A contractor that lands power cables for offshore wind farms needs a tracked subsea trenching vehicle. It buries cable with water jets, from the dry beach out to 80 m of water. The cable is already laid and may be neither cut nor pulled aside. Sea beds and beaches slope, yet the trench has to stay upright. The contractor's own technicians keep the vehicle running between tides, with hand tools and a small crane.

The vessel supplies jet water, 1,700 m³/h at 16 bar, through two hoses with flanges of 620 mm (12 bolts on a 545 mm circle). Its deck unit gives hydraulic oil, 300 L/min at 250 bar, and 690 V; two optical fibres carry the signals. All but the water comes down one armoured umbilical, which also lifts the vehicle. The vehicle must turn to a heading while it hangs in a current.

The maker builds two a year. It has a fabrication hall, machine tools for metal and plastics, an electronics bench and a paint shop. Foundries, forges, extruders, moulders and hydraulics firms supply it.

| Target | Value |
|---|---|
| Trench depth | 5 m |
| Cable or pipe | up to 500 mm diameter |
| Slopes | 20° along and across |
| Turning radius, level ground | 10 m |
| Travel speed | 1,400 m/h |
| Mean ground pressure in air | 30 kPa at most |
| Mass in air | 22 t |
| Size below the umbilical, tool stowed, tracks straight | 14 × 7.5 × 6 m high |
| Water depth, sealing | 80 m, IP 68 |
| Lift through the waves | twice the wet weight |
| Road transport | in modules, on 13.6 m trailers |
| Build cost | under €1.8 million each |

**Design reasoning**

**Keeping the trench upright**

I start with the side slope. A rigid vehicle on 20° leans its tool by 20°, and a 5 m trench then ends 5 × tan 20° = 1.8 m off line. Two long tracks under a fixed frame are cheaper, but they can't correct that. I take four tracks, each on a leg that lifts.

A sliding column would wear in sand, so each leg swings on pins. A parallelogram would keep the track parallel to the chassis, and the track's roll joint would have to supply the whole 20°. I use unequal links instead: 1,204 mm outside and 1,084 mm inside. Over 48.6° of the outer link the track moves 1.65 m in height and tilts about 25° each way, in the sense of the slope. With one side up and the other down, the tracks stand 4.46 m apart, and 1.65/4.46 is the tangent of 20.3°.

One cylinder a leg, bore 160, pushes 20,100 mm² × 21 MPa = 422 kN. Its least lever, with the leg fully raised, is 0.225 m, so it gives 95 kNm. There the track moves 44 mm a degree, or 2.54 m a radian. A quarter of the vehicle, less the track's own weight, is about 36 kN and asks 92 kNm. That is just enough for an even load. I estimate that the mass centre lies 0.3 m ahead of the middle and that oil and water add 2.5 t. A front leg then carries about 51 kN and asks 130 kNm, over the cylinder's peak of 113. On a full side slope, load has to shift to the downhill front leg, whose cylinder has three times the lever.

Can it skid to turn? With the axles 4.9 m apart, sliding the tracks sideways takes 248 kN × 0.6 × 2.45 m = 365 kNm. Opposed drives give 4 × 34 kN × 2.35 m = 320 kNm, and more only in short peaks. It can't, so every track steers on a 100 mm kingpin in the leg's foot, 20° each way. A 10 m turn asks atan(2.45/8.3) = 16° of the inner tracks. Turning a track, while its drive rolls it round the kingpin, takes about 61 kN × 0.6 × 0.63 m = 23 kNm, and 29 under a front track with oil and water aboard; the steer cylinder has 30.

Pitch is free to follow the ground, between welded stops at 20°. Roll is driven. On a 20° side slope a track's 61 kN acts 0.44 m above the chain rails and tips the frame with 9.2 kNm. The rails take 4.3, and a bought rotary actuator of 9 kNm holds the rest. Its shaft carries torque only, because the hub hangs on separate trunnions.

**Tracks for beach sand**

Between the sprocket and the last level roller, 1.84 m of track lies flat. With oil, water and soil the vehicle weighs about 282 kN, so shoes 1.5 m wide give 282/(4 × 1.5 × 1.84) = 26 kPa. Shoes of 1 m would give 38.

There are 144 shoes a vehicle, 216 m of one section, so an extrusion die pays even at two vehicles a year. The section is about 5,000 mm²: 20 kg a shoe in aluminium 6061-T6. In steel the set would weigh 5.5 t more. Aluminium wears faster on stones, so each shoe comes off with four screws.

Chain, rollers, idler, tensioner, sprocket and planetary drive are bought crawler parts. The cost aim decides that: tooling of our own can't be spread over eight tracks a year. A 20° climb in air asks 31 kN of each track. On a 349.5 mm radius a drive rated 9.5 kNm would pull 27, so I take one of 12, which pulls 34, and 75°/s is 1,650 m/h. It may be 510 mm long, which leaves 104 to its guard. Driven backward, the chain draws on the idler with twice 34 kN, so the recoil spring has a preload of 75. The peak of 15 kNm, through 57:1, asks a motor of 80 cm³ at 21 MPa, and four of those at 712 rpm drink 228 of the 300 L/min.

**Eleven metres of tool in a fourteen-metre vehicle**

The laid cable must stay whole, so two jetting swords straddle it. To reach 5 m down from a pivot 2 m up, at 45°, a sword needs at least 9.9 m. Hung behind the rear tracks, it would make the vehicle about 18.5 m long. I put the pivot in front and stow the swords level beneath the chassis, whose keel is therefore 2.18 m up. From pivot to tip they measure 11.7 m, and at 45° the tips are 6.5 m down.

Each sword hangs on two parallel links of 400 mm that swing 14.5° each way. That opens the pipes from 205 to 606 mm apart and the narrower gap between the heads from 160 to 561. Closing the gap also puts an eye on each head over a latch bar, so the stowed swords stay up if the cylinder lets go.

A sword is three stacked tubes, 165.1 × 6.35, with 20 nozzles. Their inserts have an 18 mm bore and screw out. One cylinder lowers both swords by pulling: 526 kN on 0.332 m is 174 kNm, where I estimate that the jets take up to 110.

**Plate, welds and the lift**

The cost aim also settles the structure. Castings would need patterns for a few pieces a year, so frames, links and chassis are plate, cut, bent and welded. Most of it is S355. The swords' tubes and webs, the lift lugs, the crown webs under the roof, the box links' plates and the most loaded plates of outriggers, knuckles, sword links, boom and nose are quenched and tempered alloy steel 42CrMo4, where S355 would yield. It must be welded with preheat, cooled slowly and tempered at the seams, or they stay brittle; test welds have to prove this before release. Eyes and bosses are turned, welded in, then bored in line. Hinge pins are nickel-plated 42CrMo4. The links' pins run in greased phosphor bronze bushes, and one bolt through a flag holds each pin.

For the road, the front and rear beams bolt to the centre chassis by four flanges with 20 M20 bolts of class 10.9 each. The bought umbilical termination is rated 600 kN working; twice the 282 kN wet weight is 564.

**The sea outside, oil inside**

At 80 m a valve pack's cover of 0.72 × 0.99 m would bear 570 kN if the box held air. So the valve packs and the termination box are full of oil, held just above sea pressure by spring-loaded compensators. The controller, its fuse unit and the attitude sensor sit in air, in a round aluminium pod.

The tracks' hoses and leads run inside the outriggers and box links, then flat over the foot under an acetal clamp. Loops in each track frame pay out for steer, pitch and roll. Pipe hoops keep the water hoses and the umbilical off the tracks. A bought ducted thruster of 8 kN, 2 m ahead of the lift point, turns the hanging vehicle.

Assembly goes: centre chassis; pod, compensators and valve packs; beams; jet tool; legs, each followed by its track; termination box; thruster; umbilical. The last two shoes of each track slide in over the kingpin, so those two come off first to free a track.

**Where it stands against the brief**

- Trench depth 5 m: met in reach, with the tips 6.5 m down at 45°; how the jets cut in each soil is to be tested.
- Product of 500 mm: met for one that lies on the sea bed. The open pipes leave 606 and the heads 561. The anodes on the heads' inner faces leave only 481, but even at 45° they stay 0.5 m above the ground, over the product's widest part.
- Slope across: missed in air as drawn, and still to be tested. The legs reach 20.3°, but in air an uphill front leg passes its peak torque there unless the downhill one takes more of the load. The lift cylinders need a bore of 200 mm: 31,400 mm² × 21 MPa × 0.225 m = 148 kNm. Their barrels, about 235 mm thick, would pass between the plates of the inside links with only 2.5 mm a side, so their room, lugs and links must be worked out again. Along: to be tested. In air 282 × sin 20° = 96 kN plus about 27 of rolling drag is 123 kN, or 123/4 × 0.3495 = 10.8 kNm a track. The four drives, rated 12 kNm each, pull 137 kN, but the drag is a guess.
- Turning radius 10 m on level ground: met in angle, 16° of the 20. The torque isn't shown: 29 kNm of 30 rests on a guessed friction. That must be measured, or the steer cylinder enlarged.
- Heading in a current: not shown. The thruster turns with 8 kN × 2 m = 16 kNm; the moment of the drag has to be worked out. What current do you expect?
- Speed: met, 1,650 m/h, for which the four motors drink 228 of the 300 L/min.
- Mean ground pressure: met only if the whole flat length bears, 26 kPa, and 29 under the front tracks. The pitch axis lies 0.49 m ahead of the middle of that length, so its front end presses far harder. On firm ground only 3 × (0.92 − 0.49) = 1.3 m then bears, at 36 kPa: missed there. The axis must move aft; sinking in soft sand is to be tested.
- Mass 22 t: missed. I estimate 25.3 t, and have sized the lift for that. I see no cheap way to lose 3.3 t: can your vessel handle this mass, plus what the larger lift cylinders add?
- Size: met, 12.6 × 6.64 × 5.24 m, the height to the top of the termination. The umbilical's bend restrictor and stiffener stand 3 m higher.
- Depth and IP 68: to be tested.
- Lift: to be tested, 564 kN against 600 working, and the larger lift cylinders add to it. The termination's supplier has to prove it, and the flooded vehicle must be weighed: 300 kN is the most it may hang on there.
- Trailers: met, the longest module is a sword of 12.0 m.
- Jet water: the flanges match yours. The forty nozzles need at least 11 bar to pass 1,700 m³/h; the losses before them, at most 5, are still to be calculated.
- Upkeep between tides: not shown. Shoes and jet inserts unscrew, but the work must be timed. A track weighs about 2.5 t: can your crane lift it?
- Cost: not costed, which must be done before release. Bought running gear, plate construction and sparing use of alloy steel serve it.

Some weak spots stay open. Past 10° of lift the controller must limit steer, past 20° also roll and pitch, or a track reaches the leg; turns on steep side slopes are therefore wider. While the swords are open and still level, no leg may stand at 8 to 22° of lift, where its heel swings past them. With its weight on two tracks at full lift, a leg would need about 250 kNm, far over its cylinder, so all four must carry there. Short of its end stop an overloaded leg would sink, and could crush a technician on the beach. Each lift cylinder therefore has a pressure sensor on its piston side, by which the controller evens out the load and stops the tracks before one lifts off. Nobody goes under the vehicle before a steel sleeve locks the rod of each lift cylinder. The four sleeves aren't in the model yet, and their wall has to be sized. They are to come in the tool box: thick tube, split lengthwise and bolted together round the rod. They are 5 mm shorter than the rod that stands out at 0° of lift, which makes 255 on the cylinders as drawn. All four legs must be set to 0° first, because on a rod that stands out further a sleeve still goes on, but lets the leg sink. At the corners of steer, pitch and roll the shoes pass the foot by only a few millimetres, to be checked on the first vehicle. Weld tolerances and play must be added up first, and the ranges narrowed if they use up that room. After a hard bump on the pitch stops, or a sword tip on a boulder, the weld toes need inspection; their fatigue life is still to be worked out.

The model that follows still has the smaller lift cylinders. It can't be released for building until they are changed, the pitch axis is moved aft, the sleeves are added, the open calculations and test welds are done and you have answered my questions. The other tests need the first vehicle.

design.py (build123d, millimetres) builds the pieces and their assembly, and ends with product, the parts list, where each made piece names the folder of its shop programs. Its other words: bodies: what moves as one, the first standing still; joins: how the copies of a body hold; joints: a tree, each at 0 in the pose drawn; stops: copies that meet at the end of a range; loops: pins that close a linkage; couples: gears, screws, belts and cables; cables: drawn only; order: each copy with the way it comes from, and how far; show: about six seconds of the product at work; digs: goes into the ground; yearly: how many are made in a year; spec: the ratings, loads, sizes and flows of such a product; drives: what moves each axis; tools: tool points with their payload. Part 1 of 6:

FILE: design.py
"""Four-track subsea jet trencher with self-levelling legs and twin jet swords.

The front (water inlets) is toward -y. Legs, tracks and swords are laid out for the +x side and mirrored.
"""
import math
from collections import namedtuple
from itertools import groupby

from build123d import *


# ---------------------------------------------------------------- sizes
# Stock plate
T3, T5, T6, T8, T10, T13, T16, T19, T25, T32, T38 = 3.04, 4.76, 6.35, 7.94, 9.53, 12.7, 15.88, 19.05, 25.4, 31.75, 38.1
CLEAR = {3: 3.4, 5: 5.5, 6: 6.6, 8: 9, 10: 11, 12: 13.5, 16: 17.5, 20: 22}  # ISO 273 clearance holes
COARSE = {3: 0.5, 5: 0.8, 6: 1, 8: 1.25, 10: 1.5, 12: 1.75, 16: 2, 20: 2.5}  # ISO 261 pitches
LEAD_IN, CENTRE_HOLE = 1, 6
SLIP = 0.4  # round a boss in a cut hole
PLAY = 0.3  # off a pin that runs in a bush
GRIP = 0.09  # on a bush that is pressed in
CLAMP_HOLE = 6.6  # holds a wide plate while it is bored
ROOT_GAP = 1  # at the end of a plate that is let in

# Vehicle
FRONT_AXLE, REAR_AXLE = -2460, 2440
HALF_GAUGE = 2350

# Track unit: x outward from its middle, y aft, z from the ground
PIVOT_Y, PIVOT_Z = 110, 570
LINKS, CHAIN_PITCH, FIRST_LINK = 36, 216, 10
SPROCKET_Y, SPROCKET_TEETH, SPROCKET_W = 1515, 20, 40
SPROCKET_R = CHAIN_PITCH / 2 / math.sin(math.tau / SPROCKET_TEETH)  # a link spans two teeth
IDLER_Z, IDLER_R, IDLER_ADJUST = 725, 290, (-1400, -1300)
RAIL_X, RAIL_DEPTH, PAD_HEIGHT, CHAIN_BUSH = (39.5, 65.5), 42, 40, 40
SHOE_LENGTH, SHOE_BASE, SHOE_HEIGHT, SHOE_TONGUE, SHOE_LIP = 1500, 10, 60, 124, 120
SHOE_RIB, GROUSER_FOOT, GROUSER_TOP = 88, (54, 90), (56, 86)
SHOE_WALL, SHOE_RIB_CROWN, GROUSER_CROWN = 5, 7, 15
SHOE_BOLTS = [(u, v) for u in (-25, 25) for v in (-52.5, 52.5)]
ROLLER_R, ROLLER_DROP, ROLLER_PITCH, FIRST_ROLLER, SLOPE_ROLLERS = 75, 88, 345, 1055, (110, 420)
ROLLER_BOLTS = [(u, v) for u in (-64, 64) for v in (-170, 170)]
FRAME_HALF, FRAME_ENDS, HORN_END, SILL_END = 240, (-1100, 1085), -1520, 1142  # the frame's end leaves the sprocket's teeth 35 of room for stones
KNEE, KNEE_ANGLE, HORN_RISE = (-535, 305), 20, 60
SILL_X, SILL_STRIP, LID_HALF, RIB_Y = (140, 310), 50, 290, (-965, -300, PIVOT_Y + 200)
SIGHT_HOLES, SIGHT_D = [(-780, 660), (-445, 565), (PIVOT_Y + 425, 577)], 150
HOSE_HOLE, HOSE_SLOT = (172, 520), (160, 60)
TILT_SCREWS = [(-40, 450), (40, 450)]
CASE_COMPENSATOR, CASE_SCREWS, GEAR_COMPENSATOR_AT = (110, 210), [(-68, 0), (68, 0)], (-130, 660)
WEAR_RAIL, WEAR_BOLTS, WEAR_HOLES = (152.4, 1900), (-850, -435, 435, 850), (24, 14.5, 24, 24)
SLEEVE_D, SLEEVE_BORE, SLEEVE_FLANGE, LONG_SLEEVE, SHORT_SLEEVE = 14, 8.5, (30, 3), 39, 17  # round each screw that holds acetal down on a frame or foot
TENSIONER_SEAT, YOKE_BACK, RECOIL, SPRING_CAGE = 925, 315, 50, 420  # along the idler's slide
TENSIONER_BOLTS = (-58, 58)
SLIDE_BLOCK, SLIDE_PLAY = (150, 110), 2.5
DRIVE_X, DRIVE_PILOT, DRIVE_PCD, HUB_D, SPROCKET_PCD, DRIVE_RATIO = 95, 200, 240, 240, 285, 57
TORQUE_BOLTS = (12, 15)  # how many, and the first one's angle, on the flanges of travel drive, sprocket and roll actuator
GUARD_X, GUARD_ENDS, GUARD_DROP, GUARD_BOLTS = 450, (660, 1560), 120, (730, 900, 1070)
BOSS_D, BOSS_BORE, BOSS_LENGTH, BOSS_PCD = 260, 130, 95, 156
HOOP_D, HOOP_WALL, HOOP_BEND = 88.9, 7.94, 150  # 3 inch pipe
HOOP_FOOT, HOOP_TOP, HOOP_HALF, HOOP_END = (-300, 670), (-620, 1210), 860, 60
HOOP_FLANGE, HOOP_PCD, HOOP_BOLTS, HOOP_VENTS = 190, 150, 8, (-700, -350, 0, 350, 700)
CHEEK_BOLTS = [(0, 0), (-62, 0), (0, -100)]  # two through the bar, and one through the elbow

# Kingpin, stub axle and roll trunnions
JOURNAL, JOURNAL_SEAT, BARREL_D, BARREL_LENGTH, JOURNAL_BUSH = 140, 160, 220, 220, 70
COLLAR_D, BUSH_FLANGE, END_FLOAT, CAP_PCD, CAP_BOLTS = 195, 5, 0.5, 94, 6
AXLE_D, AXLE_BORE, AXLE_WINDOW, RING_HALF, RING_X = 160, 63.5, (385, 215), 130, 95
HUB_BOSS_D, TRUNNION_BOSS, ROLL_BOSS_D, ROLL_BOSS, HUB_GAP = 160, 115, 200, 138, 5  # the actuator locates the hub, and the trunnions float
TRUNNION_PCD, TRUNNION_BOLTS, TRUNNION_FLANGE = 160, 6, 22
STOP_TOOTH, STOP_REACH, STOP_RING, STOP_LEDGE = 130, 172, (380, 320), 12
ROLL_SHAFT, ROLL_BORE, ROLL_PIN, ROLL_PIN_AT, ROLL_PILOT, ROLL_PCD, ROLL_BODY, ROLL_LENGTH = 100, 101.6, 25, 32, (120, 8), 240, 200, 245
STEER_RANGE, PITCH_RANGE, ROLL_RANGE = 20, 20, 20
KINGPIN_X, KINGPIN_Z, KINGPIN_EYE, EAR_R, STUB_BOX, STUB_HALF, STUB_LEDGE = 1700, 507, 278, 90, (122, 225), 130, 8
FORK_ROOM = 2  # over the kingpin's eye, for the tolerance of the welded fork
TILLER, STEER_BASE, STEER_Z, STEER_FORK, STEER_EAR = 255, (980, 268), 494, T38, 45  # the rod lies midway between the track's two runs

# Pins and bushes
PIN, PIN_SEAT, PIN_BUSH, PIN_COLLAR, SMALL_PIN = 70, 85, 60, 110, 40
MAIN_PIN, MAIN_SEAT, MAIN_BUSH, MAIN_COLLAR = 100, 120, 90, 150  # of the swords' pivot and the lift point
PIN_BOSS_D, PIVOT_BOSS_D, PIN_BOSS, BOSS_SPIGOT = 165, 210, 25, 15  # the spigot's wall
FLAG_REACH = {SMALL_PIN: 48, PIN: 62, MAIN_PIN: 82}
WIPER, NIPPLE_THREAD = 4, 8
FORK_GAP, SMALL_FORK_GAP = 60, 50

# Leg: x outward from the vehicle's middle, z from the ground
HIP, ANKLE, HEEL, SHOULDER = (2010, 2300), (1240, 1375), (750, 1715), (1055, 2755)  # the four-bar's pins
RAM_BASE, RAM_LUG = (400, 2420), (670, -160)  # the lug: along and across the box link
LIFT_RANGE = (-18.6, 30)  # 1.65 m of travel, which levels the chassis on a side slope of 20 degrees
BEAM_HALF, LINK_HALF, LINK_R, FLAT_LINK_R, FLAT_LINK_Y, ARM_HALF = 186.5, 140, 105, 95, 120, 86
EYE_D, LONG_EYE, SHORT_EYE, GATE_EYE = 130, 322, 228, 500
PIVOT_EYE_D, PIVOT_EYE = 170, 440
SHIN_X, NECK_X, NECK_Z = (1130, 1390), 1080, (1270, 1610)
FOOT_Z, FOOT_SLOPE, FOOT_TIP, FOOT_NOSE = (378, 545), 20, 1730, 112
THROAT_R, BELLY_DROP, HIP_HOSE_X = 80, 55, 1895
BELLY_WINDOW, BELLY_WINDOW_AT, LINK_HOSE_SHIFT = (140, 185, 60), 150, 24  # the shift brings the hoses to the link's middle
LINK_SLOT, LINK_SLOTS = (330, 120), (370, 820)
LINK_DOUBLER, LINK_RIB_AT, LINK_RIB_SLOT = 940, 490, 50
FOOT_RUN, LANE_SPREAD = ((1474, -15), (KINGPIN_X - 20, 112)), 1.1  # the first hose's way over the foot
HOSE_CLAMP, HOSE_CLAMP_AT, HOSE_CLAMP_SCREWS, HOSE_SQUEEZE = (190, 25), (1540, 76), (-78, 78), 0.8
Ram = namedtuple("Ram", "barrel bore rod pin eye width neck tube closed stroke")
LIFT_RAM = Ram(190, 160, 70, PIN, 62, FORK_GAP - 1, 105, 820, 945, 460)
TOOL_RAM = Ram(235, 200, 90, PIN, 75, FORK_GAP - 1, 135, 740, 1109, 290)  # its piston bottoms at the end of TOOL_RANGE
STEER_RAM = Ram(115, 100, 45, SMALL_PIN, 38, 37, 62, 335, 625, 190)  # its long rod keeps the barrel inboard of the shoes
GAP_RAM = Ram(76, 63, 36, SMALL_PIN, 34, SMALL_FORK_GAP - 1, 60, 260, 320, 120)
RAM_BLOCK, RAM_PORT_PITCH = 40, 38

# Centre chassis: y from its middle
CHASSIS_Y, CHASSIS_HALF, POST_Y, WEB_X = -35, 1790, 510, 400
KEEL_Z, DECK_Z, ROOF_Z, KEEL_HALF, WAIST, SIDE_HALF = 2190, 2580, 4150, 1200, 880, 620
RING_R, RING_HEIGHT, RING_LIP, ROOF_HALF = 1060, 200, 25, 1000
POST_FLANGE, SOFFIT_WIDTH = 150, 300
JOINT_SIZE, JOINT_Z = (1370, 400), (2490, 3475)
INNER_JOINT_BOLT = (330, -170)  # inboard of the web, where a lift pries the flanges apart
JOINT_BOLTS = [(k * x, z) for k in (-1, 1) for x, z in [*[(650, z) for z in (-170, -85, 0, 85, 170)], *[(x, z) for x in (480, 565) for z in (-170, 170)], INNER_JOINT_BOLT]]
LIFT_PIN_Z = 4640

# Front and rear beams
FLOOR_Z, BEAM_TOP, MODULE_TOP, CAP_WIDTH, GUSSET_Z, GUSSET_X = 2560, 3335, 3590, 220, (2785, 3315), 810
CHEEK_SEAMS = [((x, 2000), (top, 3400)) for x, top in ((0, 0), (GUSSET_X + 3, GUSSET_X + 3), (1590, 2320), (2400, 2400))]  # full butt welds part each cheek in three
TOP_SLOTS, TOP_SLOT = (270, 570, 870, 1170), (210, 110)
FLOOR_HOLE_X, FLOOR_HOLE_Y, WEB_HOLE_Z, ROOF_HOLE = 140, (0, 255), 3030, (250, 330)  # for hoses and leads
BOOM_HALF, BOOM_INSIDE = 245, 135
JOIST_HEIGHT, INNER_WINDOW, BOOM_WINDOW = 175, (400, 560), (200, 560)
BOOM_TOP_Z, BOOM_FOOT_Z, WEB_HEEL_Z = 3130, 2300, 2440
LUG_TIP = 65  # the depth of the lift cylinder's lugs where the boom's knee crosses them
ANODES, ANODE_BOLTS = (-280, 280), (-130, 130)

# Jet tool
TOOL_PIVOT, TOOL_HORN, TOOL_RAM_BASE, TOOL_RANGE = (-3430, 1990), (-3620, 2310), (-2230, 2400), 45  # the tips then reach 6.5 m down, and the water hoses pass the outriggers
LATCH, LATCH_BAR, LATCH_GROOVE, LATCH_HOLE, LATCH_HALF, HANGER_R = (-2000, 1790), 70, 60, 88, 150, 70
NOSE_Y, NOSE_HALF, NOSE_RETURN, NOSE_CORNER, NOSE_Z, SPINE_FLANGE = -4190, 750, 230, 90, (1225, 1855), 180
NOSE_DRAIN, NOSE_DRAIN_AT = 40, (595, 250)  # from the nose plate's middle
GATE_Z, GATE_ROOTS, GATE_ROOT_Y, GATE_REACH, GATE_SWING = 1540, (300, 660), -4080, 400, 14.5  # the swing opens the gap from 200 to 600
GATE_WAIST = (140, 40)
HEAD_TONGUE = 190
SHELF_BACK = -3815
SPINE_SLOT = [(-3920, 1850, 50), (-3700, 1850, 65), (-3700, 2020, 65), (-3920, 1940, 50)]  # its floor leaves room for the shelf's weld
SPINE_WINDOW, SPINE_WINDOW_AT, SPINE_WEB_FOOT, SPINE_DRAIN = (220, 320, 90), (-3990, 1540), -3860, 24
GAP_RAM_BASE, GAP_RAM_LUG, GAP_RAM_Z = (440, -4105), (340, 110), 1710
SWORD_X, HEAD_HALF, HEAD_Y = 185, 100, (-3400, -1900)
PIPE_D, PIPE_WALL, PIPE_PITCH, TOP_PIPE_Z, PIPE_ENDS, PIPE_SOCKET = 165.1, 6.35, 230, 1575, (8240, 3780, 1590), 20  # 6 1/2 inch tube
BAFFLES, TAB, TAB_PITCH = [(1232, -2990, -1905), (1452, -3385, -1905), (1620, -3385, -2560)], 90, 180  # height, front and back
BAFFLE_HOLE, BAFFLE_HOLES = 110, (-3230, -3060, -2160, -2020)
WEB_GAP, SLOT_PITCH, SLOT_SIZE, FIRST_WEB = 60, 565, (390, 48), -1835
NOZZLE_PITCH, NOZZLE_TILT, NOZZLE_D, NOZZLE_WALL, SOCKET_LENGTH, NOZZLE_LENGTH = 475, 30, 114.3, 6.35, 78, 22  # 4 1/2 inch tube
NOZZLE_BORE, INSERT_THREAD, INSERT_HEAD, FEED_HOLE, FEED_HOLES = 18, 27, 10, 25, (-34, 0, 34)
JET_BAR = 16  # from the vessel's pumps: 1700 cubic metres an hour through the forty nozzles
NOZZLE_ROWS = [(7580, 8), (3600, 5), (1260, 7)]  # the last nozzle of each pipe, and how many
PIPE_JOINT = 3400  # a butt weld in the top pipe
RIDGE_TOE, RIDGE_KNEE, RIDGE_Z, RIDGE_LENGTHS = 600, 1370, 1728, 3
INLET_D, INLET_WALL, INLET_BENDS, INLET_START, INLET_LENGTH = 406.4, 9.53, (610, 406), (495, -3038, 1645), 540  # 16 inch STD
INLET_RISE, INLET_SKEW, INLET_SPLAY = 59, 42, 30
INLET_FLANGE, INLET_PCD, INLET_BORE, INLET_BOLTS = 620, 545, 370, 12

# Equipment
PACK_AT, PACK_SIZE, PACK_BODY, PACK_DEPTH, PACK_VIEW, PACK_SCREWS = (800, 3340), (720, 990), (640, 900), 190, (510, 780, -30), (8, 12)
PACK_MOUNTS = [(x, y) for x in (-220, 220) for y in (-475, 475)]
GASKET, GASKET_WIDTH, GASKET_LAND, COVER_EDGE = 4, 12, 11, 24  # squeezed by 24% to the thickness of the shim round it
BANK_AT, BANK_SIZE, BANK_WINDOW, BANK_SCREWS = (0, -75), (480, 620), (370, 520), [(x, y) for x in (-220, 220) for y in (-290, 0, 290)]
COIL_Y, COIL_Z, COIL_R = [(k - 4.5) * 56 for k in range(10)], 85, 22
CHANNEL_X, TERMINAL_Y, SIDE_TERMINAL_X = (-125, -105, -85, -40, -20, 0, 20, 65, 85, 105), 52, 143  # on the valve board
BOARD_AT, BOARD_SIZE, BOARD_THICKNESS, BOARD_SPACER = (0, 330), (300, 120), 1.6, 12
BOARD_SCREWS = [(x, y) for x in (-144, -61, 41, 144) for y in (-54, 54)]
BOX_TILT, BOX_STAND, BOX_SIZE, BOX_BODY, BOX_DEPTH, BOX_VIEW, BOX_SCREWS = 64, 84, (750, 1090), (600, 950), 345, (570, 860, -30), (6, 9)
BOX_SEAT, BOX_MOUNTS = 760, [(x, y) for x in (-340, 340) for y in (-60, 420)]
NIPPLE_LENGTH, PACK_NIPPLE, BOX_BLEED, BOX_FEED, EARTH_Y = 20, 160, 320, 330, -175
SPLICE_Y, PACK_ANODE_Y = 210, 330
BOX_GLANDS, TRANSFORMER_SCREWS = (-150, 150), [(x, y) for x in (-130, 130) for y in (-130, 130)]
POD_D, POD_BORE, POD_SEAT, POD_LENGTH, POD_Z, POD_PCD, POD_CAP = 254, 203.2, 206, 530, 2745, 230, 30
POD_PORTS = {"right pack": (-75, 12), "levels": (-25, 12), "depth": (25, 12), "left pack": (75, 12), "survey": (-50, 58), "power": (0, 58), "fibre": (50, 58)}
POD_FOOT_SCREWS, POD_TRAY_SCREWS, POD_FOOT_BOLTS = [(-45, -70), (45, -70)], [(-45, -25), (45, -25)], (-60, 60)
COMPENSATOR_AT, COMPENSATOR_D, COMPENSATOR_HEIGHT, COMPENSATOR_PCD = (350, -750), 400, 1060, 340
THRUSTER_AT, DUCT_D, DUCT_LENGTH, THRUSTER_FOOT, THRUSTER_BOLTS = (-480, -2030, 4055), 670, 290, 500, [(x, y) for x in (-50, 50) for y in (-120, 120)]
THRUSTER_PORT, SEAL_COMPENSATOR_AT = (228, 3866), (170, -2190)
TONGUE_R, TONGUE_ROOT = 90, (130, 110)
TERMINATION_TOP, RESTRICTOR_D, RESTRICTOR_PITCH, UMBILICAL_D, UMBILICAL_SWING = 595, 225, 72, 130, 30
ARMOUR_CONE_D, ARMOUR_CONE_Z = 205, (325, 575)  # the socket in the termination's neck
BREAKOUT_HALF, BREAKOUT_TOP = 46, 270  # where the umbilical's cores part
RESTRICTOR_PATH = [(0, 0), (0, 790, 750), (1730, 1420, 1100), (1730, 2390)]

# ---------------------------------------------------------------- drawing aids
SUB = Mode.SUBTRACT


def sin(angle):
    return math.sin(math.radians(angle))


def cos(angle):
    return math.cos(math.radians(angle))


def tan(angle):
    return math.tan(math.radians(angle))


def zero_of(function, low, high):
    """Where a function passes through zero, by halving."""
    rising = function(low) < 0
    while high - low > 1e-6:
        middle = (low + high) / 2
        low, high = (middle, high) if (function(middle) < 0) == rising else (low, middle)
    return low


def polar(reach, angle, start=(0, 0)):
    return start[0] + reach * cos(angle), start[1] + reach * sin(angle)


def heading(start, end):
    return math.degrees(math.atan2(end[1] - start[1], end[0] - start[0]))


def bolt_circle(diameter, count, start=0, centre=(0, 0)):
    return [polar(diameter / 2, start + 360 * k / count, centre) for k in range(count)]


def both_sides(points):
    """A half outline, completed by its mirror image about the second axis."""
    return [*points, *[(-p[0], *p[1:]) for p in reversed(points) if p[0]]]


def line_of(points, closed=True):
    """Lines and arcs through points; a third number rounds that corner."""
    spots, runs = [Vector(p[0], p[1]) for p in points], []
    for k, (point, here) in enumerate(zip(points, spots)):
        if len(point) > 2 and point[2]:
            back, on = (spots[k - 1] - here).normalized(), (spots[(k + 1) % len(spots)] - here).normalized()
            half, radius = back.get_angle(on) / 2, point[2]
            crown = here + (back + on).normalized() * (radius / sin(half) - radius)
            runs.append((here + back * (radius / tan(half)), crown, here + on * (radius / tan(half))))
        else:
            runs.append((here,))
    edges = []
    for k, run in enumerate(runs):
        if len(run) > 1:
            edges.append(Edge.make_three_point_arc(*run))
        following = runs[(k + 1) % len(runs)][0]
        if (closed or k + 1 < len(runs)) and (following - run[-1]).length > 1e-4:
            edges.append(Edge.make_line(run[-1], following))
    return Wire(edges)


def outline(points, mode=Mode.ADD):
    """Adds a closed outline to the sketch."""
    face = Face(line_of(points))
    add(face if face.normal_at().Z > 0 else -face, mode=mode)


def ear(centre, radius, before, after):
    """The corners that carry an outline from before, anticlockwise round a pin, to after."""
    lead, trail = (math.degrees(math.acos(radius / math.dist(centre, p[:2]))) for p in (before, after))
    start = heading(centre, before) + lead
    turn = (heading(centre, after) - trail - start) % 360
    return [before, *[(*polar(radius / cos(turn / 4), start + turn * k / 4, centre), radius) for k in (1, 3)], after]


def beside(points, gap):
    """The same line, gap to its left; round corners keep their centres."""
    ways, moved = [heading(a, b) for a, b in zip(points, points[1:])], []
    for point, before, after in zip(points, [ways[0], *ways], [*ways, ways[-1]]):
        turn = (after - before + 180) % 360 - 180
        radius = (point[2] - math.copysign(1, turn) * gap,) if len(point) > 2 else ()
        moved.append((*polar(gap / cos(turn / 2), before + turn / 2 + 90, point), *radius))
    return moved


def band(points, thickness):
    """Adds the edge view of a bent plate that lies to the left of points."""
    outline([*points, *reversed(beside(points, thickness))])


def flat_of(points, k):
    """The plane of the k-th flat of a bent plate, from its first corner along its length."""
    way = heading(points[k], points[k + 1])
    return Plane((*points[k][:2], 0), x_dir=(*polar(1, way), 0), z_dir=(*polar(1, way + 90), 0))


def on_flat(points, k, point):
    """How far along that flat a point of the edge view lies."""
    return flat_of(points, k).to_local_coords((*point, 0)).X


def holes(diameter, *centres):
    with Locations(*centres):
        Circle(diameter / 2, mode=SUB)


def slots(length, width, *centres, turn=0, mode=SUB):
    with Locations(*centres):
        SlotOverall(length, width, rotation=turn, mode=mode)


def window(length, width, radius, *centres):
    with Locations(*(centres or [(0, 0)])):
        RectangleRounded(length, width, radius, mode=SUB)


def disc(diameter, start, end, mode=Mode.ADD):
    """Adds a round step along z."""
    with Locations((0, 0, (start + end) / 2)):
        Cylinder(diameter / 2, abs(end - start), mode=mode)


def block(xs, ys, zs, mode=Mode.ADD):
    with Locations(tuple(sum(span) / 2 for span in (xs, ys, zs))):
        Box(*(abs(b - a) for a, b in (xs, ys, zs)), mode=mode)


def blind_taps(size, depth, *mouths, way=(0, 0, -1)):
    """Tapped holes, with three pitches of tap drill and the drill's point under the thread."""
    core, floor = (size - COARSE[size]) / 2, depth + 3 * COARSE[size]
    section = [(0, 0), (size / 2, 0), (size / 2, depth), (core, depth), (core, floor), (0, floor + core / tan(59))]
    hole = Solid.revolve(Plane.XZ * Face(line_of(section)), 360, Axis.Z)
    add([Plane(mouth, z_dir=way) * hole for mouth in mouths], mode=SUB)


def cross_hole(diameter, reach, z=0, start=0):
    """A hole along x, from the axis or from start."""
    with Locations(Plane(((start + reach) / 2, 0, z), z_dir=OUT)):
        Cylinder(diameter / 2, reach - start, mode=SUB)


def tapped(size, depth, mouths, way):
    """The threads of a bought unit."""
    return [{"male": False, "d": size, "pitch": COARSE[size], "from": list(m), "to": list(Vector(m) + Vector(way) * depth)} for m in mouths]


# ---------------------------------------------------------------- laying out
# A flat or bent plate is symmetric about its own z = 0, any other piece about its y = 0, so one piece serves both sides.
Spot = namedtuple("Spot", "origin x z plate")
UP, DOWN, OUT, IN, AFT, FORE = (0, 0, 1), (0, 0, -1), (1, 0, 0), (-1, 0, 0), (0, 1, 0), (0, -1, 0)
PLACES, BODIES, JOINS = {}, {"chassis": []}, []


def level(z, x=0, y=0, turn=0):
    """A plate drawn in plan."""
    return Spot((x, y, z), (cos(turn), sin(turn), 0), UP, True)


def athwart(y, x=0, z=0, turn=0):
    """A plate drawn as seen from the front."""
    return Spot((x, y, z), (cos(turn), 0, sin(turn)), FORE, True)


def lengthwise(x, y=0, z=0, turn=0):
    """A plate drawn as seen from the side."""
    return Spot((x, y, z), (0, cos(turn), sin(turn)), OUT, True)


def along(origin, axis, x=None):
    """Any other piece, by its axis."""
    return Spot(tuple(origin), tuple(x or Plane((0, 0, 0), z_dir=axis).x_dir), tuple(axis), False)


def opposite(spot, axis=0):
    """The mirror image of a spot, about x = 0 (axis 0) or y = 0 (axis 1)."""
    origin, x, z = (tuple(-v if k == axis else v for k, v in enumerate(part)) for part in spot[:3])
    return Spot(origin, x, tuple(-v for v in z) if spot.plate else z, spot.plate)


class Group:
    """Pieces that are built up together. Spots are given in its frame, which side = -1 mirrors."""

    def __init__(self, name, body, frame=Plane.XY, side=1, reach=600):
        self.name, self.body, self.frame, self.side, self.reach, self.steps = name, body, frame, side, reach, []

    def point(self, *point):
        x, y, z = self.frame.from_local_coords(point)
        return [round(x * self.side, 4), round(y, 4), round(z, 4)]

    def way(self, way):
        x, y, z = self.frame.from_local_coords(tuple(way)) - self.frame.origin
        return [x * self.side, y, z]

    def copy(self, piece, spot, body=None):
        axis = Vector(self.way(spot.z)) * (self.side if spot.plate else 1)
        PLACES.setdefault(piece, []).append(Location(Plane(self.point(*spot.origin), self.way(spot.x), axis)))
        name = f"{piece}-{len(PLACES[piece])}"
        BODIES.setdefault(body or self.body, []).append(name)
        return name

    def step(self, names, way, travel=None):
        """way: the direction that they come from, a list of moves from their place outward, or a word."""
        if way is None or isinstance(way, str):
            self.steps.append({"put": names, **({"in_place": way} if way else {})})
        elif isinstance(way, list):
            self.steps.append({"put": names, "path": [self.way(move) for move in way]})
        else:
            self.steps.append({"put": names, "from": self.way(Vector(way).normalized()), "travel": travel or self.reach})

    def put(self, piece, spots, way=None, travel=None, body=None, **joins):
        """Puts one copy, or a list of them, and joins each to the copies named under weld, press, clamp and so on."""
        names = [self.copy(piece, spot, body) for spot in (spots if isinstance(spots, list) else [spots])]
        self.step(list(names), way, travel)
        for how, others in joins.items():
            JOINS.extend([name, other, how] for name in names for other in ([others] if isinstance(others, str) else others))
        return names if isinstance(spots, list) else names[0]

    def bolt(self, piece, heads, way, body=None, then=()):
        """then: the further moves that lead them out."""
        travel = int(piece.rpartition("x")[2]) + 5
        return self.put(piece, [along(head, way) for head in heads], [Vector(way) * travel, *then] if then else way, travel, body)

    def take(self, group, way=None, travel=None):
        self.steps.append({"group": group.name, "steps": group.steps})
        self.step([f"@{group.name}"], way, travel)

# ---------------------------------------------------------------- track unit
def chain_runs(idler):
    """The chain's pitch line, as (wheel centre, radius, heading onto it, heading off it, straight after it)."""
    wheels = [(SPROCKET, SPROCKET_R), (idler, IDLER_R), *[(centre, ROLLER_R + RAIL_DEPTH) for centre, _ in ROLLERS[:3:-1]]]
    leaving = []
    for (a, ra), (b, rb) in zip(wheels, [*wheels[1:], wheels[0]]):
        span = math.dist(a, b)
        leaving.append((heading(a, b) - math.degrees(math.asin((rb - ra) / span)), math.sqrt(span**2 - (rb - ra) ** 2)))
    return [(*wheel, leaving[k - 1][0], *leaving[k]) for k, wheel in enumerate(wheels)]


def on_chain(runs, left):
    for centre, radius, on, off, straight in runs * 2:
        arc = radius * math.radians((off - on) % 360)
        if left <= arc + straight:
            return polar(max(left - arc, 0), off, polar(radius, on - 90 + math.degrees(min(left, arc) / radius), centre))
        left -= arc + straight


def chain_pins(runs):
    """The pins, each one pitch from the last, and how much of the pitch line the links leave open."""
    spots = [FIRST_LINK]
    for _ in range(LINKS):
        last = on_chain(runs, spots[-1])
        spots.append(zero_of(lambda left: math.dist(on_chain(runs, left), last) - CHAIN_PITCH, spots[-1], spots[-1] + 2 * CHAIN_PITCH))
    total = sum(radius * math.radians((off - on) % 360) + straight for _, radius, on, off, straight in runs)
    return [on_chain(runs, left) for left in spots[:-1]], total - spots[-1] + spots[0]


ROLLERS = [((FIRST_ROLLER - k * ROLLER_PITCH, KNEE[1] - ROLLER_DROP), 0) for k in range(5)]
ROLLERS += [(polar(ROLLER_DROP, 270 - KNEE_ANGLE, polar(run, 180 - KNEE_ANGLE, KNEE)), -KNEE_ANGLE) for run in SLOPE_ROLLERS]
SPROCKET = (SPROCKET_Y, KNEE[1] - ROLLER_DROP - ROLLER_R - RAIL_DEPTH + SPROCKET_R)
IDLER = (zero_of(lambda y: chain_pins(chain_runs((y, IDLER_Z)))[1], *IDLER_ADJUST), IDLER_Z)  # where the chain is taut
CHAIN = chain_runs(IDLER)
PINS = chain_pins(CHAIN)[0]
SHOES = [(polar(PAD_HEIGHT, heading(a, b) - 90, ((a[0] + b[0]) / 2, (a[1] + b[1]) / 2)), heading(a, b) + 180) for a, b in zip(PINS, [*PINS[1:], PINS[0]])]
SHOE_MOUTHS = [[(*polar(u, turn, pad), v) for u, v in SHOE_BOLTS] for pad, turn in SHOES]
LID_SLOPE = CHAIN[0][3] % 360 - 180
LID_Z = SPROCKET[1] + (SPROCKET_R - RAIL_DEPTH - T38 - 0.5) / cos(LID_SLOPE) - SPROCKET[0] * tan(LID_SLOPE)
SILL = [(FRAME_ENDS[0], KNEE[1] + (KNEE[0] - FRAME_ENDS[0]) * tan(KNEE_ANGLE)), (*KNEE, 80), (SILL_END, KNEE[1])]
SILL_TOP = KNEE[1] + T19
HORN_SILL = [(HORN_END, SILL[0][1] + HORN_RISE), (FRAME_ENDS[0] - 1, SILL[0][1])]
INSIDE_HALF = FRAME_HALF - T10
YOKE_HALF = INSIDE_HALF - SLIDE_PLAY
TRUNNION_FACE, ROLL_FACE = (RING_HALF + boss + BUSH_FLANGE + HUB_GAP for boss in (TRUNNION_BOSS, ROLL_BOSS))
ROLL_PIN_Y, ROLL_FLANGE_Y = RING_HALF + ROLL_PIN_AT, ROLL_FACE + T25 + TRUNNION_FLANGE
JOURNAL_LENGTH = BARREL_LENGTH + 2 * BUSH_FLANGE + END_FLOAT
AXLE_ROOT = HALF_GAUGE - KINGPIN_X - STUB_BOX[0] - T25
EAR_GAP = KINGPIN_EYE + 2 * BUSH_FLANGE + END_FLOAT + FORK_ROOM
STUB_Z = (KINGPIN_Z - EAR_GAP / 2 - T38, KINGPIN_Z + EAR_GAP / 2 + T32)
HOOP_LEAN, HOOP_RISE = heading(HOOP_FOOT, HOOP_TOP), math.dist(HOOP_FOOT, HOOP_TOP)
HOOP_START = FRAME_HALF + T19 + 5


def under_lid(y):
    return LID_Z - T10 / cos(LID_SLOPE) + y * tan(LID_SLOPE)


def on_sill(y):
    return SILL_TOP if y > KNEE[0] else KNEE[1] + T19 / cos(KNEE_ANGLE) + (KNEE[0] - y) * tan(KNEE_ANGLE)


def on_lid(run, rise=0):
    return polar(rise, LID_SLOPE + 90, polar(run, LID_SLOPE, (0, LID_Z)))


def on_slide(run, rise=0):
    """The idler slides along the chain's upper run."""
    return polar(rise, LID_SLOPE + 90, polar(run, LID_SLOPE, IDLER))


def frame_side_outline():
    front, back = FRAME_ENDS
    outline([(front, on_sill(front)), beside(SILL, T19)[1], (back, SILL_TOP), (back, under_lid(back)), (front, under_lid(front))])
    holes(SIGHT_D, *SIGHT_HOLES)


def make_frame_outer_side():
    with BuildPart() as part:
        with BuildSketch():
            frame_side_outline()
            holes(BOSS_BORE, (PIVOT_Y, PIVOT_Z))
        extrude(amount=T10 / 2, both=True)
    return part.part


def make_frame_inner_side():
    """The stub axle swings clear in its window, which the pitch arm passes through."""
    with BuildPart() as part:
        with BuildSketch():
            frame_side_outline()
            slots(*AXLE_WINDOW, (PIVOT_Y, PIVOT_Z), turn=90)
        extrude(amount=T10 / 2, both=True)
    return part.part


def make_frame_sill():
    with BuildPart() as part:
        with BuildSketch():
            band(SILL, T19)
        extrude(amount=(SILL_X[1] - SILL_X[0]) / 2, both=True)
        for centre, turn in ROLLERS:
            seat = Plane((*polar(ROLLER_DROP, turn + 90, centre), 0), x_dir=(*polar(1, turn), 0), z_dir=(*polar(1, turn + 90), 0))
            with BuildSketch(seat):
                with Locations(*[(u, math.copysign(sum(SILL_X) / 2 - abs(v), v)) for u, v in ROLLER_BOLTS]):
                    Circle(16 / 2)
            extrude(amount=T19, mode=SUB)
    return part.part


def make_sill_strip():
    with BuildPart() as part:
        with BuildSketch():
            band(beside(SILL, T19), SILL_STRIP)
        extrude(amount=T6 / 2, both=True)
    return part.part


def make_horn_sill():
    with BuildPart() as part:
        with BuildSketch():
            band(HORN_SILL, T19)
        extrude(amount=(SILL_X[1] - SILL_X[0]) / 2, both=True)
    return part.part


def make_frame_lid():
    with BuildPart() as part:
        with BuildSketch():
            front, back = (y / cos(LID_SLOPE) for y in (FRAME_ENDS[0], FRAME_ENDS[1] + T25 + 5))
            outline([(front, -LID_HALF, 20), (back, -LID_HALF, 20), (back, LID_HALF, 20), (front, LID_HALF, 20)])
            window(550, 380, 40, (PIVOT_Y + 12, 0))  # the hub goes in here
            window(340, 320, 60, (-640, 0), (640, 0))  # to the tensioner's nipple, the hoses and the compensator
            holes(8, *[(run, 0) for run in WEAR_BOLTS], *[(run, v) for run in GUARD_BOLTS for v in (-190, 190)])
        extrude(amount=T10 / 2, both=True)
    return part.part


def rib_foot(z, sloping=False):
    """Notched over the sill strip."""
    notch, edge = FRAME_HALF + T6 + 4, SILL_X[1]
    toe = [(edge, z), (edge, z - 18), (edge + 12, z - 18), (edge + 12, z)] if sloping else [(edge - 10, z)]  # on the slope it is welded to the sill's edge
    return [(FRAME_HALF, z + SILL_STRIP + 20), (notch, z + SILL_STRIP + 10), (notch, z), *toe, (LID_HALF - 15, z + 70)]


def rib_outline(y):
    outline([*rib_foot(on_sill(y - T10 / 2), y < KNEE[0]), (LID_HALF - 15, under_lid(y + T10 / 2)), (FRAME_HALF, under_lid(y + T10 / 2))])


def make_frame_front_rib():
    with BuildPart() as part:
        with BuildSketch():
            rib_outline(RIB_Y[0])
        extrude(amount=T10 / 2, both=True)
    return part.part


def make_frame_rear_rib():
    with BuildPart() as part:
        with BuildSketch():
            rib_outline(RIB_Y[2])
        extrude(amount=T10 / 2, both=True)
    return part.part


def make_frame_short_rib():
    with BuildPart() as part:
        with BuildSketch():
            top = HOOP_FOOT[1] - HOOP_FLANGE / 2 - 20
            outline([*rib_foot(SILL_TOP), (LID_HALF - 25, top), (FRAME_HALF, top)])
        extrude(amount=T10 / 2, both=True)
    return part.part


def bulkhead_outline(top):
    """Its foot is arched between the sills."""
    outline(both_sides([(SILL_X[0] - 40, SILL_TOP + 70, 40), (SILL_X[0], SILL_TOP), (INSIDE_HALF, SILL_TOP), (INSIDE_HALF, top)]))
    holes(CLAMP_HOLE, *both_sides([(170, PIVOT_Z - 110), (170, PIVOT_Z + 110)]))


def make_trunnion_bulkhead():
    with BuildPart() as part:
        with BuildSketch():
            bulkhead_outline(740)
            holes(MAIN_PIN, (0, PIVOT_Z))
            holes(16, *bolt_circle(TRUNNION_PCD, TRUNNION_BOLTS, 90, (0, PIVOT_Z)))
        extrude(amount=T25 / 2, both=True)
    return part.part


def make_actuator_bulkhead():
    with BuildPart() as part:
        with BuildSketch():
            bulkhead_outline(730)
            holes(JOURNAL, (0, PIVOT_Z))
            holes(16, *bolt_circle(ROLL_PCD, *TORQUE_BOLTS, (0, PIVOT_Z)))
        extrude(amount=T25 / 2, both=True)
    return part.part


def make_tensioner_bulkhead():
    with BuildPart() as part:
        with BuildSketch():
            Rectangle(2 * INSIDE_HALF, 250)
            holes(60 + 2, (0, 0))
            holes(CLEAR[16], *[(x, 0) for x in TENSIONER_BOLTS])
        extrude(amount=T32 / 2, both=True)
    return part.part


def make_frame_end():
    with BuildPart() as part:
        with BuildSketch():
            drain = [(run, SILL_TOP + rise) for run, rise in ((150, 0), (155, 15), (185, 15), (190, 0))]
            outline(both_sides([*drain, (FRAME_HALF, SILL_TOP), (FRAME_HALF, under_lid(FRAME_ENDS[1] + T25))]))
            slots(*HOSE_SLOT, HOSE_HOLE, turn=90)
            holes(6, *TILT_SCREWS, *shifted(CASE_SCREWS, GEAR_COMPENSATOR_AT))
        extrude(amount=T25 / 2, both=True)
    return part.part


def make_drive_plate():
    with BuildPart() as part:
        with BuildSketch():
            root, (y, z) = FRAME_ENDS[1] + T25, SPROCKET
            outline([(root, SILL_TOP + 5), (y - 130, z - 180), (y + 180, z - 180, 170), (y + 180, z + 180, 170), (root, 680)])
            holes(DRIVE_PILOT, SPROCKET)
            holes(CLAMP_HOLE, *bolt_circle(310, 4, 0, SPROCKET))
            holes(CLEAR[16], *bolt_circle(DRIVE_PCD, *TORQUE_BOLTS, SPROCKET))
        extrude(amount=T32 / 2, both=True)
    return part.part


def make_drive_gusset():
    with BuildPart() as part:
        with BuildSketch():
            outline([(0, 0), (110, 0), (110, 25), (25, 200), (0, 200)])
        extrude(amount=T13 / 2, both=True)
    return part.part

def make_idler_horn():
    with BuildPart() as part:
        with BuildSketch():
            root, (tip, heel) = FRAME_ENDS[0], beside(HORN_SILL, T19)
            outline([(root, heel[1] + (root - heel[0]) * tan(heading(tip, heel))), (root, under_lid(root)), (-1300, under_lid(-1300)), (-1450, 870), (tip[0], 740), tip])
            slots(160, SOCKET[20][0] + 6, IDLER, turn=LID_SLOPE)
        extrude(amount=T10 / 2, both=True)
    return part.part


def make_slide_plate():
    with BuildPart() as part:
        with BuildSketch():
            outline([(-140, -70, 20), (-90, -95), (235, -95, 10), (235, 95, 10), (-90, 95), (-140, 70, 20)])
            slots(170, 70, (0, 0))
        extrude(amount=T10 / 2, both=True)
    return part.part


def make_idler_guide():
    with BuildPart() as part:
        with BuildSketch():
            outline([(0, -110), (20, -110), (45, -90), (45, 200), (0, 200)])
        extrude(amount=T13 / 2, both=True)
    return part.part


def make_hoop_pad():
    with BuildPart() as part:
        with BuildSketch():
            Circle(HOOP_FLANGE / 2 + 5)
            holes(10, *bolt_circle(HOOP_PCD, HOOP_BOLTS))
        extrude(amount=T19 / 2, both=True)
    return part.part


def make_axle_boss():
    with BuildPart() as part:
        with BuildSketch(Plane.XZ):
            bore, rim = BOSS_BORE / 2, BOSS_D / 2
            hollow = [(bore, BOSS_LENGTH - 35), (rim - 20, 25), (rim - 20, 0)]
            outline([*hollow, (rim, 0), (rim, BOSS_LENGTH - 8), (rim - 8, BOSS_LENGTH), (bore + LEAD_IN, BOSS_LENGTH), (bore, BOSS_LENGTH - LEAD_IN)])
        revolve(axis=Axis.Z)
        blind_taps(8, 18, *[(*p, BOSS_LENGTH) for p in bolt_circle(BOSS_PCD, 3)])
    return part.part


def make_axle_cover():
    with BuildPart() as part:
        with BuildSketch():
            Circle(BOSS_PCD / 2 + 14)
            holes(CLEAR[8], *bolt_circle(BOSS_PCD, 3))
        extrude(amount=T6 / 2, both=True)
    return part.part


def make_wear_rail():  # carries the chain's upper run
    """One close hole locates it; it floats on the other sleeves, to grow and shrink with the temperature."""
    with BuildPart() as part:
        with BuildSketch():
            Rectangle(WEAR_RAIL[0], T38)
        extrude(amount=WEAR_RAIL[1] / 2, both=True)
        with Locations(Plane.ZX.offset(T38 / 2)):
            for run, diameter in zip(WEAR_BOLTS, WEAR_HOLES):
                with Locations((run, 0)):
                    Hole(diameter / 2)
    return part.part


def make_sleeve(length):
    with BuildPart() as part:
        with BuildSketch(Plane.XZ):
            bore, shank, rim, top = SLEEVE_BORE / 2, SLEEVE_D / 2, SLEEVE_FLANGE[0] / 2, length + SLEEVE_FLANGE[1]
            outline([(bore, 0), (shank, 0), (shank, length), (rim, length), (rim, top - LEAD_IN), (rim - LEAD_IN, top), (bore, top)])
        revolve(axis=Axis.Z)
    return part.part


def make_long_sleeve():
    return make_sleeve(LONG_SLEEVE)


def make_short_sleeve():
    return make_sleeve(SHORT_SLEEVE)


GUARD_TOP = [(GUARD_X, -GUARD_DROP), (GUARD_X, T6, 85), (150, T6)]


def make_guard_top():
    with BuildPart() as part:
        with BuildSketch():
            band(GUARD_TOP, T6)
        extrude(amount=(GUARD_ENDS[1] - GUARD_ENDS[0]) / 2, both=True)
        with BuildSketch(Plane.ZX):
            with Locations(*[(k * (run - sum(GUARD_ENDS) / 2), 190) for run in GUARD_BOLTS for k in (-1, 1)]):
                Circle(CLEAR[8] / 2)
        extrude(amount=T6, mode=SUB)
    return part.part


def make_guard_face():
    with BuildPart() as part:
        with BuildSketch():
            front, back = GUARD_ENDS
            outline([(front, -GUARD_DROP), (front, -340), (860, -500, 15), (1620, -440, 30), (1625, -255), (1715, -235), (1700, -GUARD_DROP, 100), (back, -GUARD_DROP)])
        extrude(amount=T6 / 2, both=True)
    return part.part


def make_guard_end():
    with BuildPart() as part:
        with BuildSketch():
            outline([(FRAME_HALF + 2, -335), (GUARD_X - T6, -335), (GUARD_X - T6, 0, 85 - T6), (LID_HALF + 3, 0), (LID_HALF + 3, -T10 - 4), (FRAME_HALF + 2, -T10 - 4)])
        extrude(amount=T6 / 2, both=True)
    return part.part


def make_shoe():
    """An extruded triple grouser with hollow ribs; its lip laps over the next shoe's tongue."""
    with BuildPart() as part:
        with BuildSketch():
            rib, (heel, toe), (near, far) = SHOE_RIB / 2, GROUSER_FOOT, GROUSER_TOP
            ribs = [(far, SHOE_HEIGHT, 3), (near, SHOE_HEIGHT, 3), (heel, SHOE_BASE, 3), (rib + 1, SHOE_BASE, 3), (rib, SHOE_HEIGHT, 3)]
            lip = [(toe - 8, 0), (toe - 2, 11), (SHOE_LIP, 11), (SHOE_LIP, 15), (toe, 18, 3)]
            outline([(-SHOE_TONGUE, 0), *lip, *both_sides(ribs), (-toe, 8, 3), (-SHOE_TONGUE, 4)])
            outline(both_sides([(rib - SHOE_WALL, SHOE_BASE), (rib - SHOE_WALL, SHOE_HEIGHT - SHOE_RIB_CROWN)]), SUB)
            hollow = [(heel + SHOE_WALL, SHOE_BASE + 4), (toe - SHOE_WALL - 1, SHOE_BASE + 4), (far - SHOE_WALL + 1, SHOE_HEIGHT - GROUSER_CROWN), (near + SHOE_WALL, SHOE_HEIGHT - GROUSER_CROWN)]
            for side in (-1, 1):
                outline([(side * u, height) for u, height in hollow], SUB)
        extrude(amount=SHOE_LENGTH / 2, both=True)
        for diameter, depth in ((CLEAR[16], SHOE_BASE), (25, SHOE_BASE - SHOE_HEIGHT)):
            with BuildSketch(Plane.XZ.offset(-SHOE_BASE)):
                with Locations(*SHOE_BOLTS):
                    Circle(diameter / 2)
            extrude(amount=depth, mode=SUB)
    return part.part


def make_track_chain():
    with BuildPart() as part:
        with BuildSketch(Plane.XY.offset(RAIL_X[0]), Plane.XY.offset(-RAIL_X[1])):
            outline(beside([PINS[-1], *PINS, PINS[0]], -PAD_HEIGHT)[1:-1])
            with BuildLine():
                for k, (centre, radius, on, off, straight) in enumerate(CHAIN):
                    arc = [polar(radius - RAIL_DEPTH, on - 90 + (off - on) % 360 * share, centre) for share in (0, 0.5, 1)]
                    ThreePointArc(*arc)
                    Line(arc[2], polar(straight, off, arc[2]))
            make_face(mode=SUB)
            for a, b in zip(PINS, [*PINS[1:], PINS[0]]):
                with Locations(Location(((a[0] + b[0]) / 2, (a[1] + b[1]) / 2), heading(a, b))):
                    with Locations((-31, -1), (31, -1)):
                        Rectangle(46, 38, mode=SUB)
        extrude(amount=RAIL_X[1] - RAIL_X[0])
        with BuildSketch():
            with Locations(*PINS):
                Circle(CHAIN_BUSH / 2)
        extrude(amount=RAIL_X[1] + 6, both=True)
        add([Solid.make_cylinder(16 / 2, 22, Plane(m, z_dir=(*polar(1, turn - 90), 0))) for mouths, (_, turn) in zip(SHOE_MOUTHS, SHOES) for m in mouths], mode=SUB)
    return part.part


def make_roller_shaft():
    with BuildPart() as part:
        with BuildSketch(Plane.XY.offset(150), Plane.XY.offset(-190)):
            outline(both_sides([(80, ROLLER_DROP), (80, ROLLER_DROP - 20), (44, ROLLER_DROP - 20), (44, -44, 43)]))
        extrude(amount=40)
        disc(45, -196, 196)
        for end in (-1, 1):
            disc(70, end * 82, end * 104)
        with BuildSketch(Plane.XZ.offset(-ROLLER_DROP)):
            with Locations(*ROLLER_BOLTS):
                Circle(CLEAR[16] / 2)
        extrude(amount=20, mode=SUB)
    return part.part


def make_roller_shell():
    with BuildPart() as part:
        with BuildSketch(Plane.XZ):
            half = [(22.55, 81.5), (ROLLER_R + 12, 81.5), (ROLLER_R + 15, 77), (ROLLER_R + 12, 72), (ROLLER_R, RAIL_X[1] + 4), (ROLLER_R, RAIL_X[0] - 3), (40, RAIL_X[0] - 10)]
            outline([*half, *[(r, -z) for r, z in reversed(half)]])
        revolve(axis=Axis.Z)
    return part.part


def make_idler_wheel():
    with BuildPart() as part:
        with BuildSketch(Plane.XZ):
            tread = IDLER_R - RAIL_DEPTH
            half = [(30.05, 84.5), (50, 84.5), (58, 6), (tread - 16, 6), (tread - 12, RAIL_X[1] + 2), (tread, RAIL_X[1] + 2), (tread, 27), (tread + 17, 23)]
            outline([*half, *[(r, -z) for r, z in reversed(half)]])
        revolve(axis=Axis.Z)
    return part.part


def make_idler_yoke():
    with BuildPart() as part:
        (length, height), arm = SLIDE_BLOCK, 35
        disc(60, -YOKE_HALF, YOKE_HALF)
        for side in (-1, 1):
            block((-length / 2, length / 2), (-height / 2, height / 2), (side * (YOKE_HALF - 45), side * YOKE_HALF))
            block((-45, YOKE_BACK), (-arm, arm), (side * 85, side * 110))
            disc(20, side * (YOKE_HALF - 42), side * YOKE_HALF, SUB)
        block((YOKE_BACK - 40, YOKE_BACK), (-45, 45), (-110, 110))
        with BuildSketch(Plane.YZ.offset(YOKE_BACK)):
            Circle(25)
        extrude(amount=-25, mode=SUB)
    return part.part


def make_tensioner():
    """The recoil spring's cage: its ends stop the rod's collar."""
    with BuildPart() as part:
        disc(60, -30, 0)
        disc(160, 0, SPRING_CAGE)
        disc(140, SPRING_CAGE - 40 - RECOIL, SPRING_CAGE - 20, SUB)
        disc(100.1, SPRING_CAGE - 20, SPRING_CAGE, SUB)
        with Locations(*[(0, y) for y in TENSIONER_BOLTS]):
            disc(16, 0, 24, SUB)
    return part.part


def make_tensioner_rod():
    """The grease cylinder, which takes up the chain's wear."""
    with BuildPart() as part:
        length = TENSIONER_SEAT - YOKE_BACK
        disc(139.9, SPRING_CAGE - 40, SPRING_CAGE - 20)
        disc(100, SPRING_CAGE - 20, length - 60)
        disc(50.02, length - 60, length + 25)
    return part.part


def make_travel_motor():
    with BuildPart() as part:
        disc(190, -60, DRIVE_X - 27)
        disc(275, DRIVE_X - 27, DRIVE_X)
        disc(DRIVE_PILOT - 0.1, DRIVE_X, DRIVE_X + 25)
        disc(170, DRIVE_X + 25, 270)
        block((-70, 70), (-70, 70), (270, 340))
        disc(112, 110, 250, SUB)
        disc(40.1, -60, 110, SUB)
        with Locations(*bolt_circle(DRIVE_PCD, *TORQUE_BOLTS)):
            disc(16, DRIVE_X - 27, DRIVE_X, SUB)
    return part.part


def make_travel_rotor():  # piston barrel, brake discs, shaft and sun gear
    with BuildPart() as part:
        disc(110, 110.5, 249.5)
        disc(40, -70, 110.5)
        disc(50, -140, -70)
    return part.part


def make_travel_hub():  # ring gear, planets and carriers
    with BuildPart() as part:
        disc(HUB_D, -170, DRIVE_X - 27.5)
        disc(330, SPROCKET_W / 2, SPROCKET_W / 2 + 25)
        disc(190.1, -60.5, DRIVE_X, SUB)
        disc(50.4, -141, -60, SUB)
        with Locations(*bolt_circle(SPROCKET_PCD, *TORQUE_BOLTS)):
            disc(16, SPROCKET_W / 2, SPROCKET_W / 2 + 25, SUB)
    return part.part


def make_sprocket():
    with BuildPart() as part:
        with BuildSketch():
            Circle(SPROCKET_R + 20)
            seat = CHAIN_BUSH / 2
            for k in range(SPROCKET_TEETH):
                way = heading(SPROCKET, PINS[2]) + 360 * k / SPROCKET_TEETH
                floor = polar(SPROCKET_R - seat, way)
                gap = [(-46, 48), (-17, 0, 21), (17, 0, 21), (46, 48)]
                outline([(*polar(p[1], way, polar(p[0], way + 90, floor)), *p[2:]) for p in gap], SUB)
            holes(HUB_D + 0.2, (0, 0))
            holes(CLEAR[16], *bolt_circle(SPROCKET_PCD, *TORQUE_BOLTS))
            holes(100, *bolt_circle(470, 8, 22.5))
        extrude(amount=SPROCKET_W / 2, both=True)
        with BuildSketch(Plane.XY.offset(6), Plane.XY.offset(-SPROCKET_W / 2)):
            Circle(292)
            Circle(175, mode=SUB)
        extrude(amount=SPROCKET_W / 2 - 6, mode=SUB)
    return part.part


def make_tilt_sensor():  # reads the track's pitch and roll
    with BuildPart() as part:
        block((-50, 50), (-30, 30), (0, 8))
        disc(56, 8, 45)
        with Locations((-40, 0), (40, 0)):
            disc(CLEAR[6], 0, 8, SUB)
    return part.part


def make_case_compensator():
    with BuildPart() as part:
        diameter, length = CASE_COMPENSATOR
        block((-78, 78), (-25, 25), (0, 8))
        disc(diameter, 0, length - 25)
        disc(diameter - 30, length - 25, length)
        with Locations(*CASE_SCREWS):
            disc(CLEAR[6], 0, 8, SUB)
    return part.part


def make_hoop_elbow():
    with BuildPart() as part:
        with BuildLine() as path:
            FilletPolyline(*HOOP_PATH, radius=HOOP_BEND)
        with BuildSketch(Plane.YZ.offset(HOOP_START)):
            Circle(HOOP_D / 2)
            Circle(HOOP_D / 2 - HOOP_WALL, mode=SUB)
        sweep(path=path.line)
        with Locations((HOOP_HALF, HOOP_RISE + CHEEK_BOLTS[2][1])):
            disc(CLEAR[16], -HOOP_D, HOOP_D, SUB)
    return part.part


HOOP_PATH = [(HOOP_START, 0), (HOOP_HALF, 0), (HOOP_HALF, HOOP_RISE - HOOP_D / 2 - 3)]


def make_hoop_flange():
    with BuildPart() as part:
        with BuildSketch():
            Circle(HOOP_FLANGE / 2)
            holes(HOOP_D + SLIP, (0, 0))
            holes(CLEAR[10], *bolt_circle(HOOP_PCD, HOOP_BOLTS))
        extrude(amount=T13 / 2, both=True)
    return part.part


def make_hoop_cheek():
    with BuildPart() as part:
        with BuildSketch():
            outline([(-35, -130, 10), (35, -130, 10), (65, 0, 30), (10, 85, 25), (-95, 10, 25)])
            holes(CLEAR[16], *CHEEK_BOLTS)
        extrude(amount=T10 / 2, both=True)
    return part.part


def make_hoop_bar():
    """A guard that keeps the water hoses and the umbilical off the track; it floods and vents through its holes."""
    with BuildPart() as part:
        with BuildSketch():
            Circle(HOOP_D / 2)
            Circle(HOOP_D / 2 - HOOP_WALL, mode=SUB)
        extrude(amount=HOOP_HALF + HOOP_END, both=True)
        with BuildSketch(Plane.XZ):
            with Locations(*[(0, k * (HOOP_HALF + run)) for run, _ in CHEEK_BOLTS[:2] for k in (-1, 1)]):
                Circle(CLEAR[16] / 2)
        extrude(amount=HOOP_D, both=True, mode=SUB)
        with BuildSketch(Plane.YZ):
            with Locations(*[(0, z) for z in HOOP_VENTS]):
                Circle(25 / 2)
        extrude(amount=HOOP_D, mode=SUB)
    return part.part


def make_hoop_cap():
    with BuildPart() as part:
        with BuildSketch(Plane.XZ):
            rim = HOOP_D / 2
            outline([(rim - HOOP_WALL, 0), (rim, 0), (rim, 51, 38), (0, 51), (0, 51 - HOOP_WALL), (rim - HOOP_WALL, 51 - HOOP_WALL, 30)])
        revolve(axis=Axis.Z)
    return part.part


# ---------------------------------------------------------------- kingpin, stub axle and trunnions
def bush_section(bore, seat, length, collar):
    """Its flange holds a wiper."""
    inside, outside, floor = bore / 2, (seat + GRIP) / 2, BUSH_FLANGE - WIPER
    outline([(inside + WIPER, BUSH_FLANGE), (collar / 2, BUSH_FLANGE), (collar / 2, 0), (outside, 0), (outside, 2 - length), (outside - 0.6, -length),
             (inside + LEAD_IN, -length), (inside, LEAD_IN - length), (inside, floor - LEAD_IN), (inside + LEAD_IN, floor), (inside + WIPER, floor)])


def eye_section(diameter, length, seat, depth, bore, lead_in=(LEAD_IN, LEAD_IN)):
    """A thick tube with a seat in each end."""
    end, rim = length / 2, diameter / 2
    half = [(bore / 2, end - depth - 2), (seat / 2, end - depth - 2), (seat / 2, end - lead_in[1]), (seat / 2 + lead_in[0], end), (rim - LEAD_IN, end), (rim, end - LEAD_IN)]
    outline([*half, *[(r, -z) for r, z in reversed(half)]])


def make_eye(diameter, length, seat, depth, bore):
    """Grease goes in between its bushes and out past their wipers."""
    with BuildPart() as part:
        with BuildSketch(Plane.XZ):
            eye_section(diameter, length, seat, depth, bore)
        revolve(axis=Axis.Z)
        cross_hole(NIPPLE_THREAD, diameter)
    return part.part


def make_wiper(bore):
    with BuildPart() as part:
        with BuildSketch(Plane.XZ):
            lip, rim = (bore - PLAY) / 2, bore / 2 + WIPER + 0.02
            outline([(lip + 1.5, 0), (rim, 0), (rim, WIPER - 0.3), (lip, WIPER - 0.3), (lip, WIPER - 1.3)])
        revolve(axis=Axis.Z)
    return part.part


def make_grease_nipple():  # DIN 71412 A
    with BuildPart() as part:
        with BuildSketch():
            RegularPolygon(4.5, 6, major_radius=False)
        extrude(amount=3)
        disc(NIPPLE_THREAD, -6, 0)
        disc(4.5, 3, 6)
        disc(6.5, 6, 10)
    return part.part


def make_journal_bush():
    with BuildPart() as part:
        with BuildSketch(Plane.XZ):
            bush_section(JOURNAL, JOURNAL_SEAT, JOURNAL_BUSH, COLLAR_D)
        revolve(axis=Axis.Z)
    return part.part


def make_pin_bush():
    with BuildPart() as part:
        with BuildSketch(Plane.XZ):
            bush_section(PIN, PIN_SEAT, PIN_BUSH, PIN_COLLAR)
        revolve(axis=Axis.Z)
    return part.part


def make_pivot_bush():
    with BuildPart() as part:
        with BuildSketch(Plane.XZ):
            bush_section(MAIN_PIN, MAIN_SEAT, MAIN_BUSH, MAIN_COLLAR)
        revolve(axis=Axis.Z)
    return part.part


def make_barrel():
    return make_eye(BARREL_D, BARREL_LENGTH, JOURNAL_SEAT, JOURNAL_BUSH, 152.4)


def make_stub_axle():
    """From hollow bar. A bump on the pitch stop twists it to 175 MPa."""
    with BuildPart() as part:
        with BuildSketch(Plane.XZ):
            bore, rim, end = AXLE_BORE / 2, (JOURNAL - PLAY) / 2, JOURNAL_LENGTH / 2
            outline([(bore, -AXLE_ROOT), (AXLE_D / 2, -AXLE_ROOT), (AXLE_D / 2, -end), (rim, -end), (rim, end - 3), (rim - 1.5, end), (bore, end)])
        revolve(axis=Axis.Z)
        blind_taps(16, 28, *[(*p, JOURNAL_LENGTH / 2) for p in bolt_circle(CAP_PCD, CAP_BOLTS)])
    return part.part


def make_axle_cap():
    """Keeps the hub on the axle, and takes no torque."""
    with BuildPart() as part:
        with BuildSketch():
            Circle(COLLAR_D / 2 - 5)
            holes(CLEAR[16], *bolt_circle(CAP_PCD, CAP_BOLTS))
        extrude(amount=T19 / 2, both=True)
    return part.part


def make_pitch_arm():
    """Welded through, on the stub axle. A quarter of the vehicle, 61 kN, under the sprocket or the idler is 90 kNm on the stops, and a bump
    makes it 135 kNm. Each tooth then bears 540 kN, at 220 MPa of bending and 110 of shear."""
    with BuildPart() as part:
        with BuildSketch():
            Circle(COLLAR_D / 2 + 5)
            RectangleRounded(STOP_TOOTH, 2 * STOP_REACH, 12)
            holes(AXLE_D + SLIP, (0, 0))
        extrude(amount=T38 / 2, both=True)
    return part.part
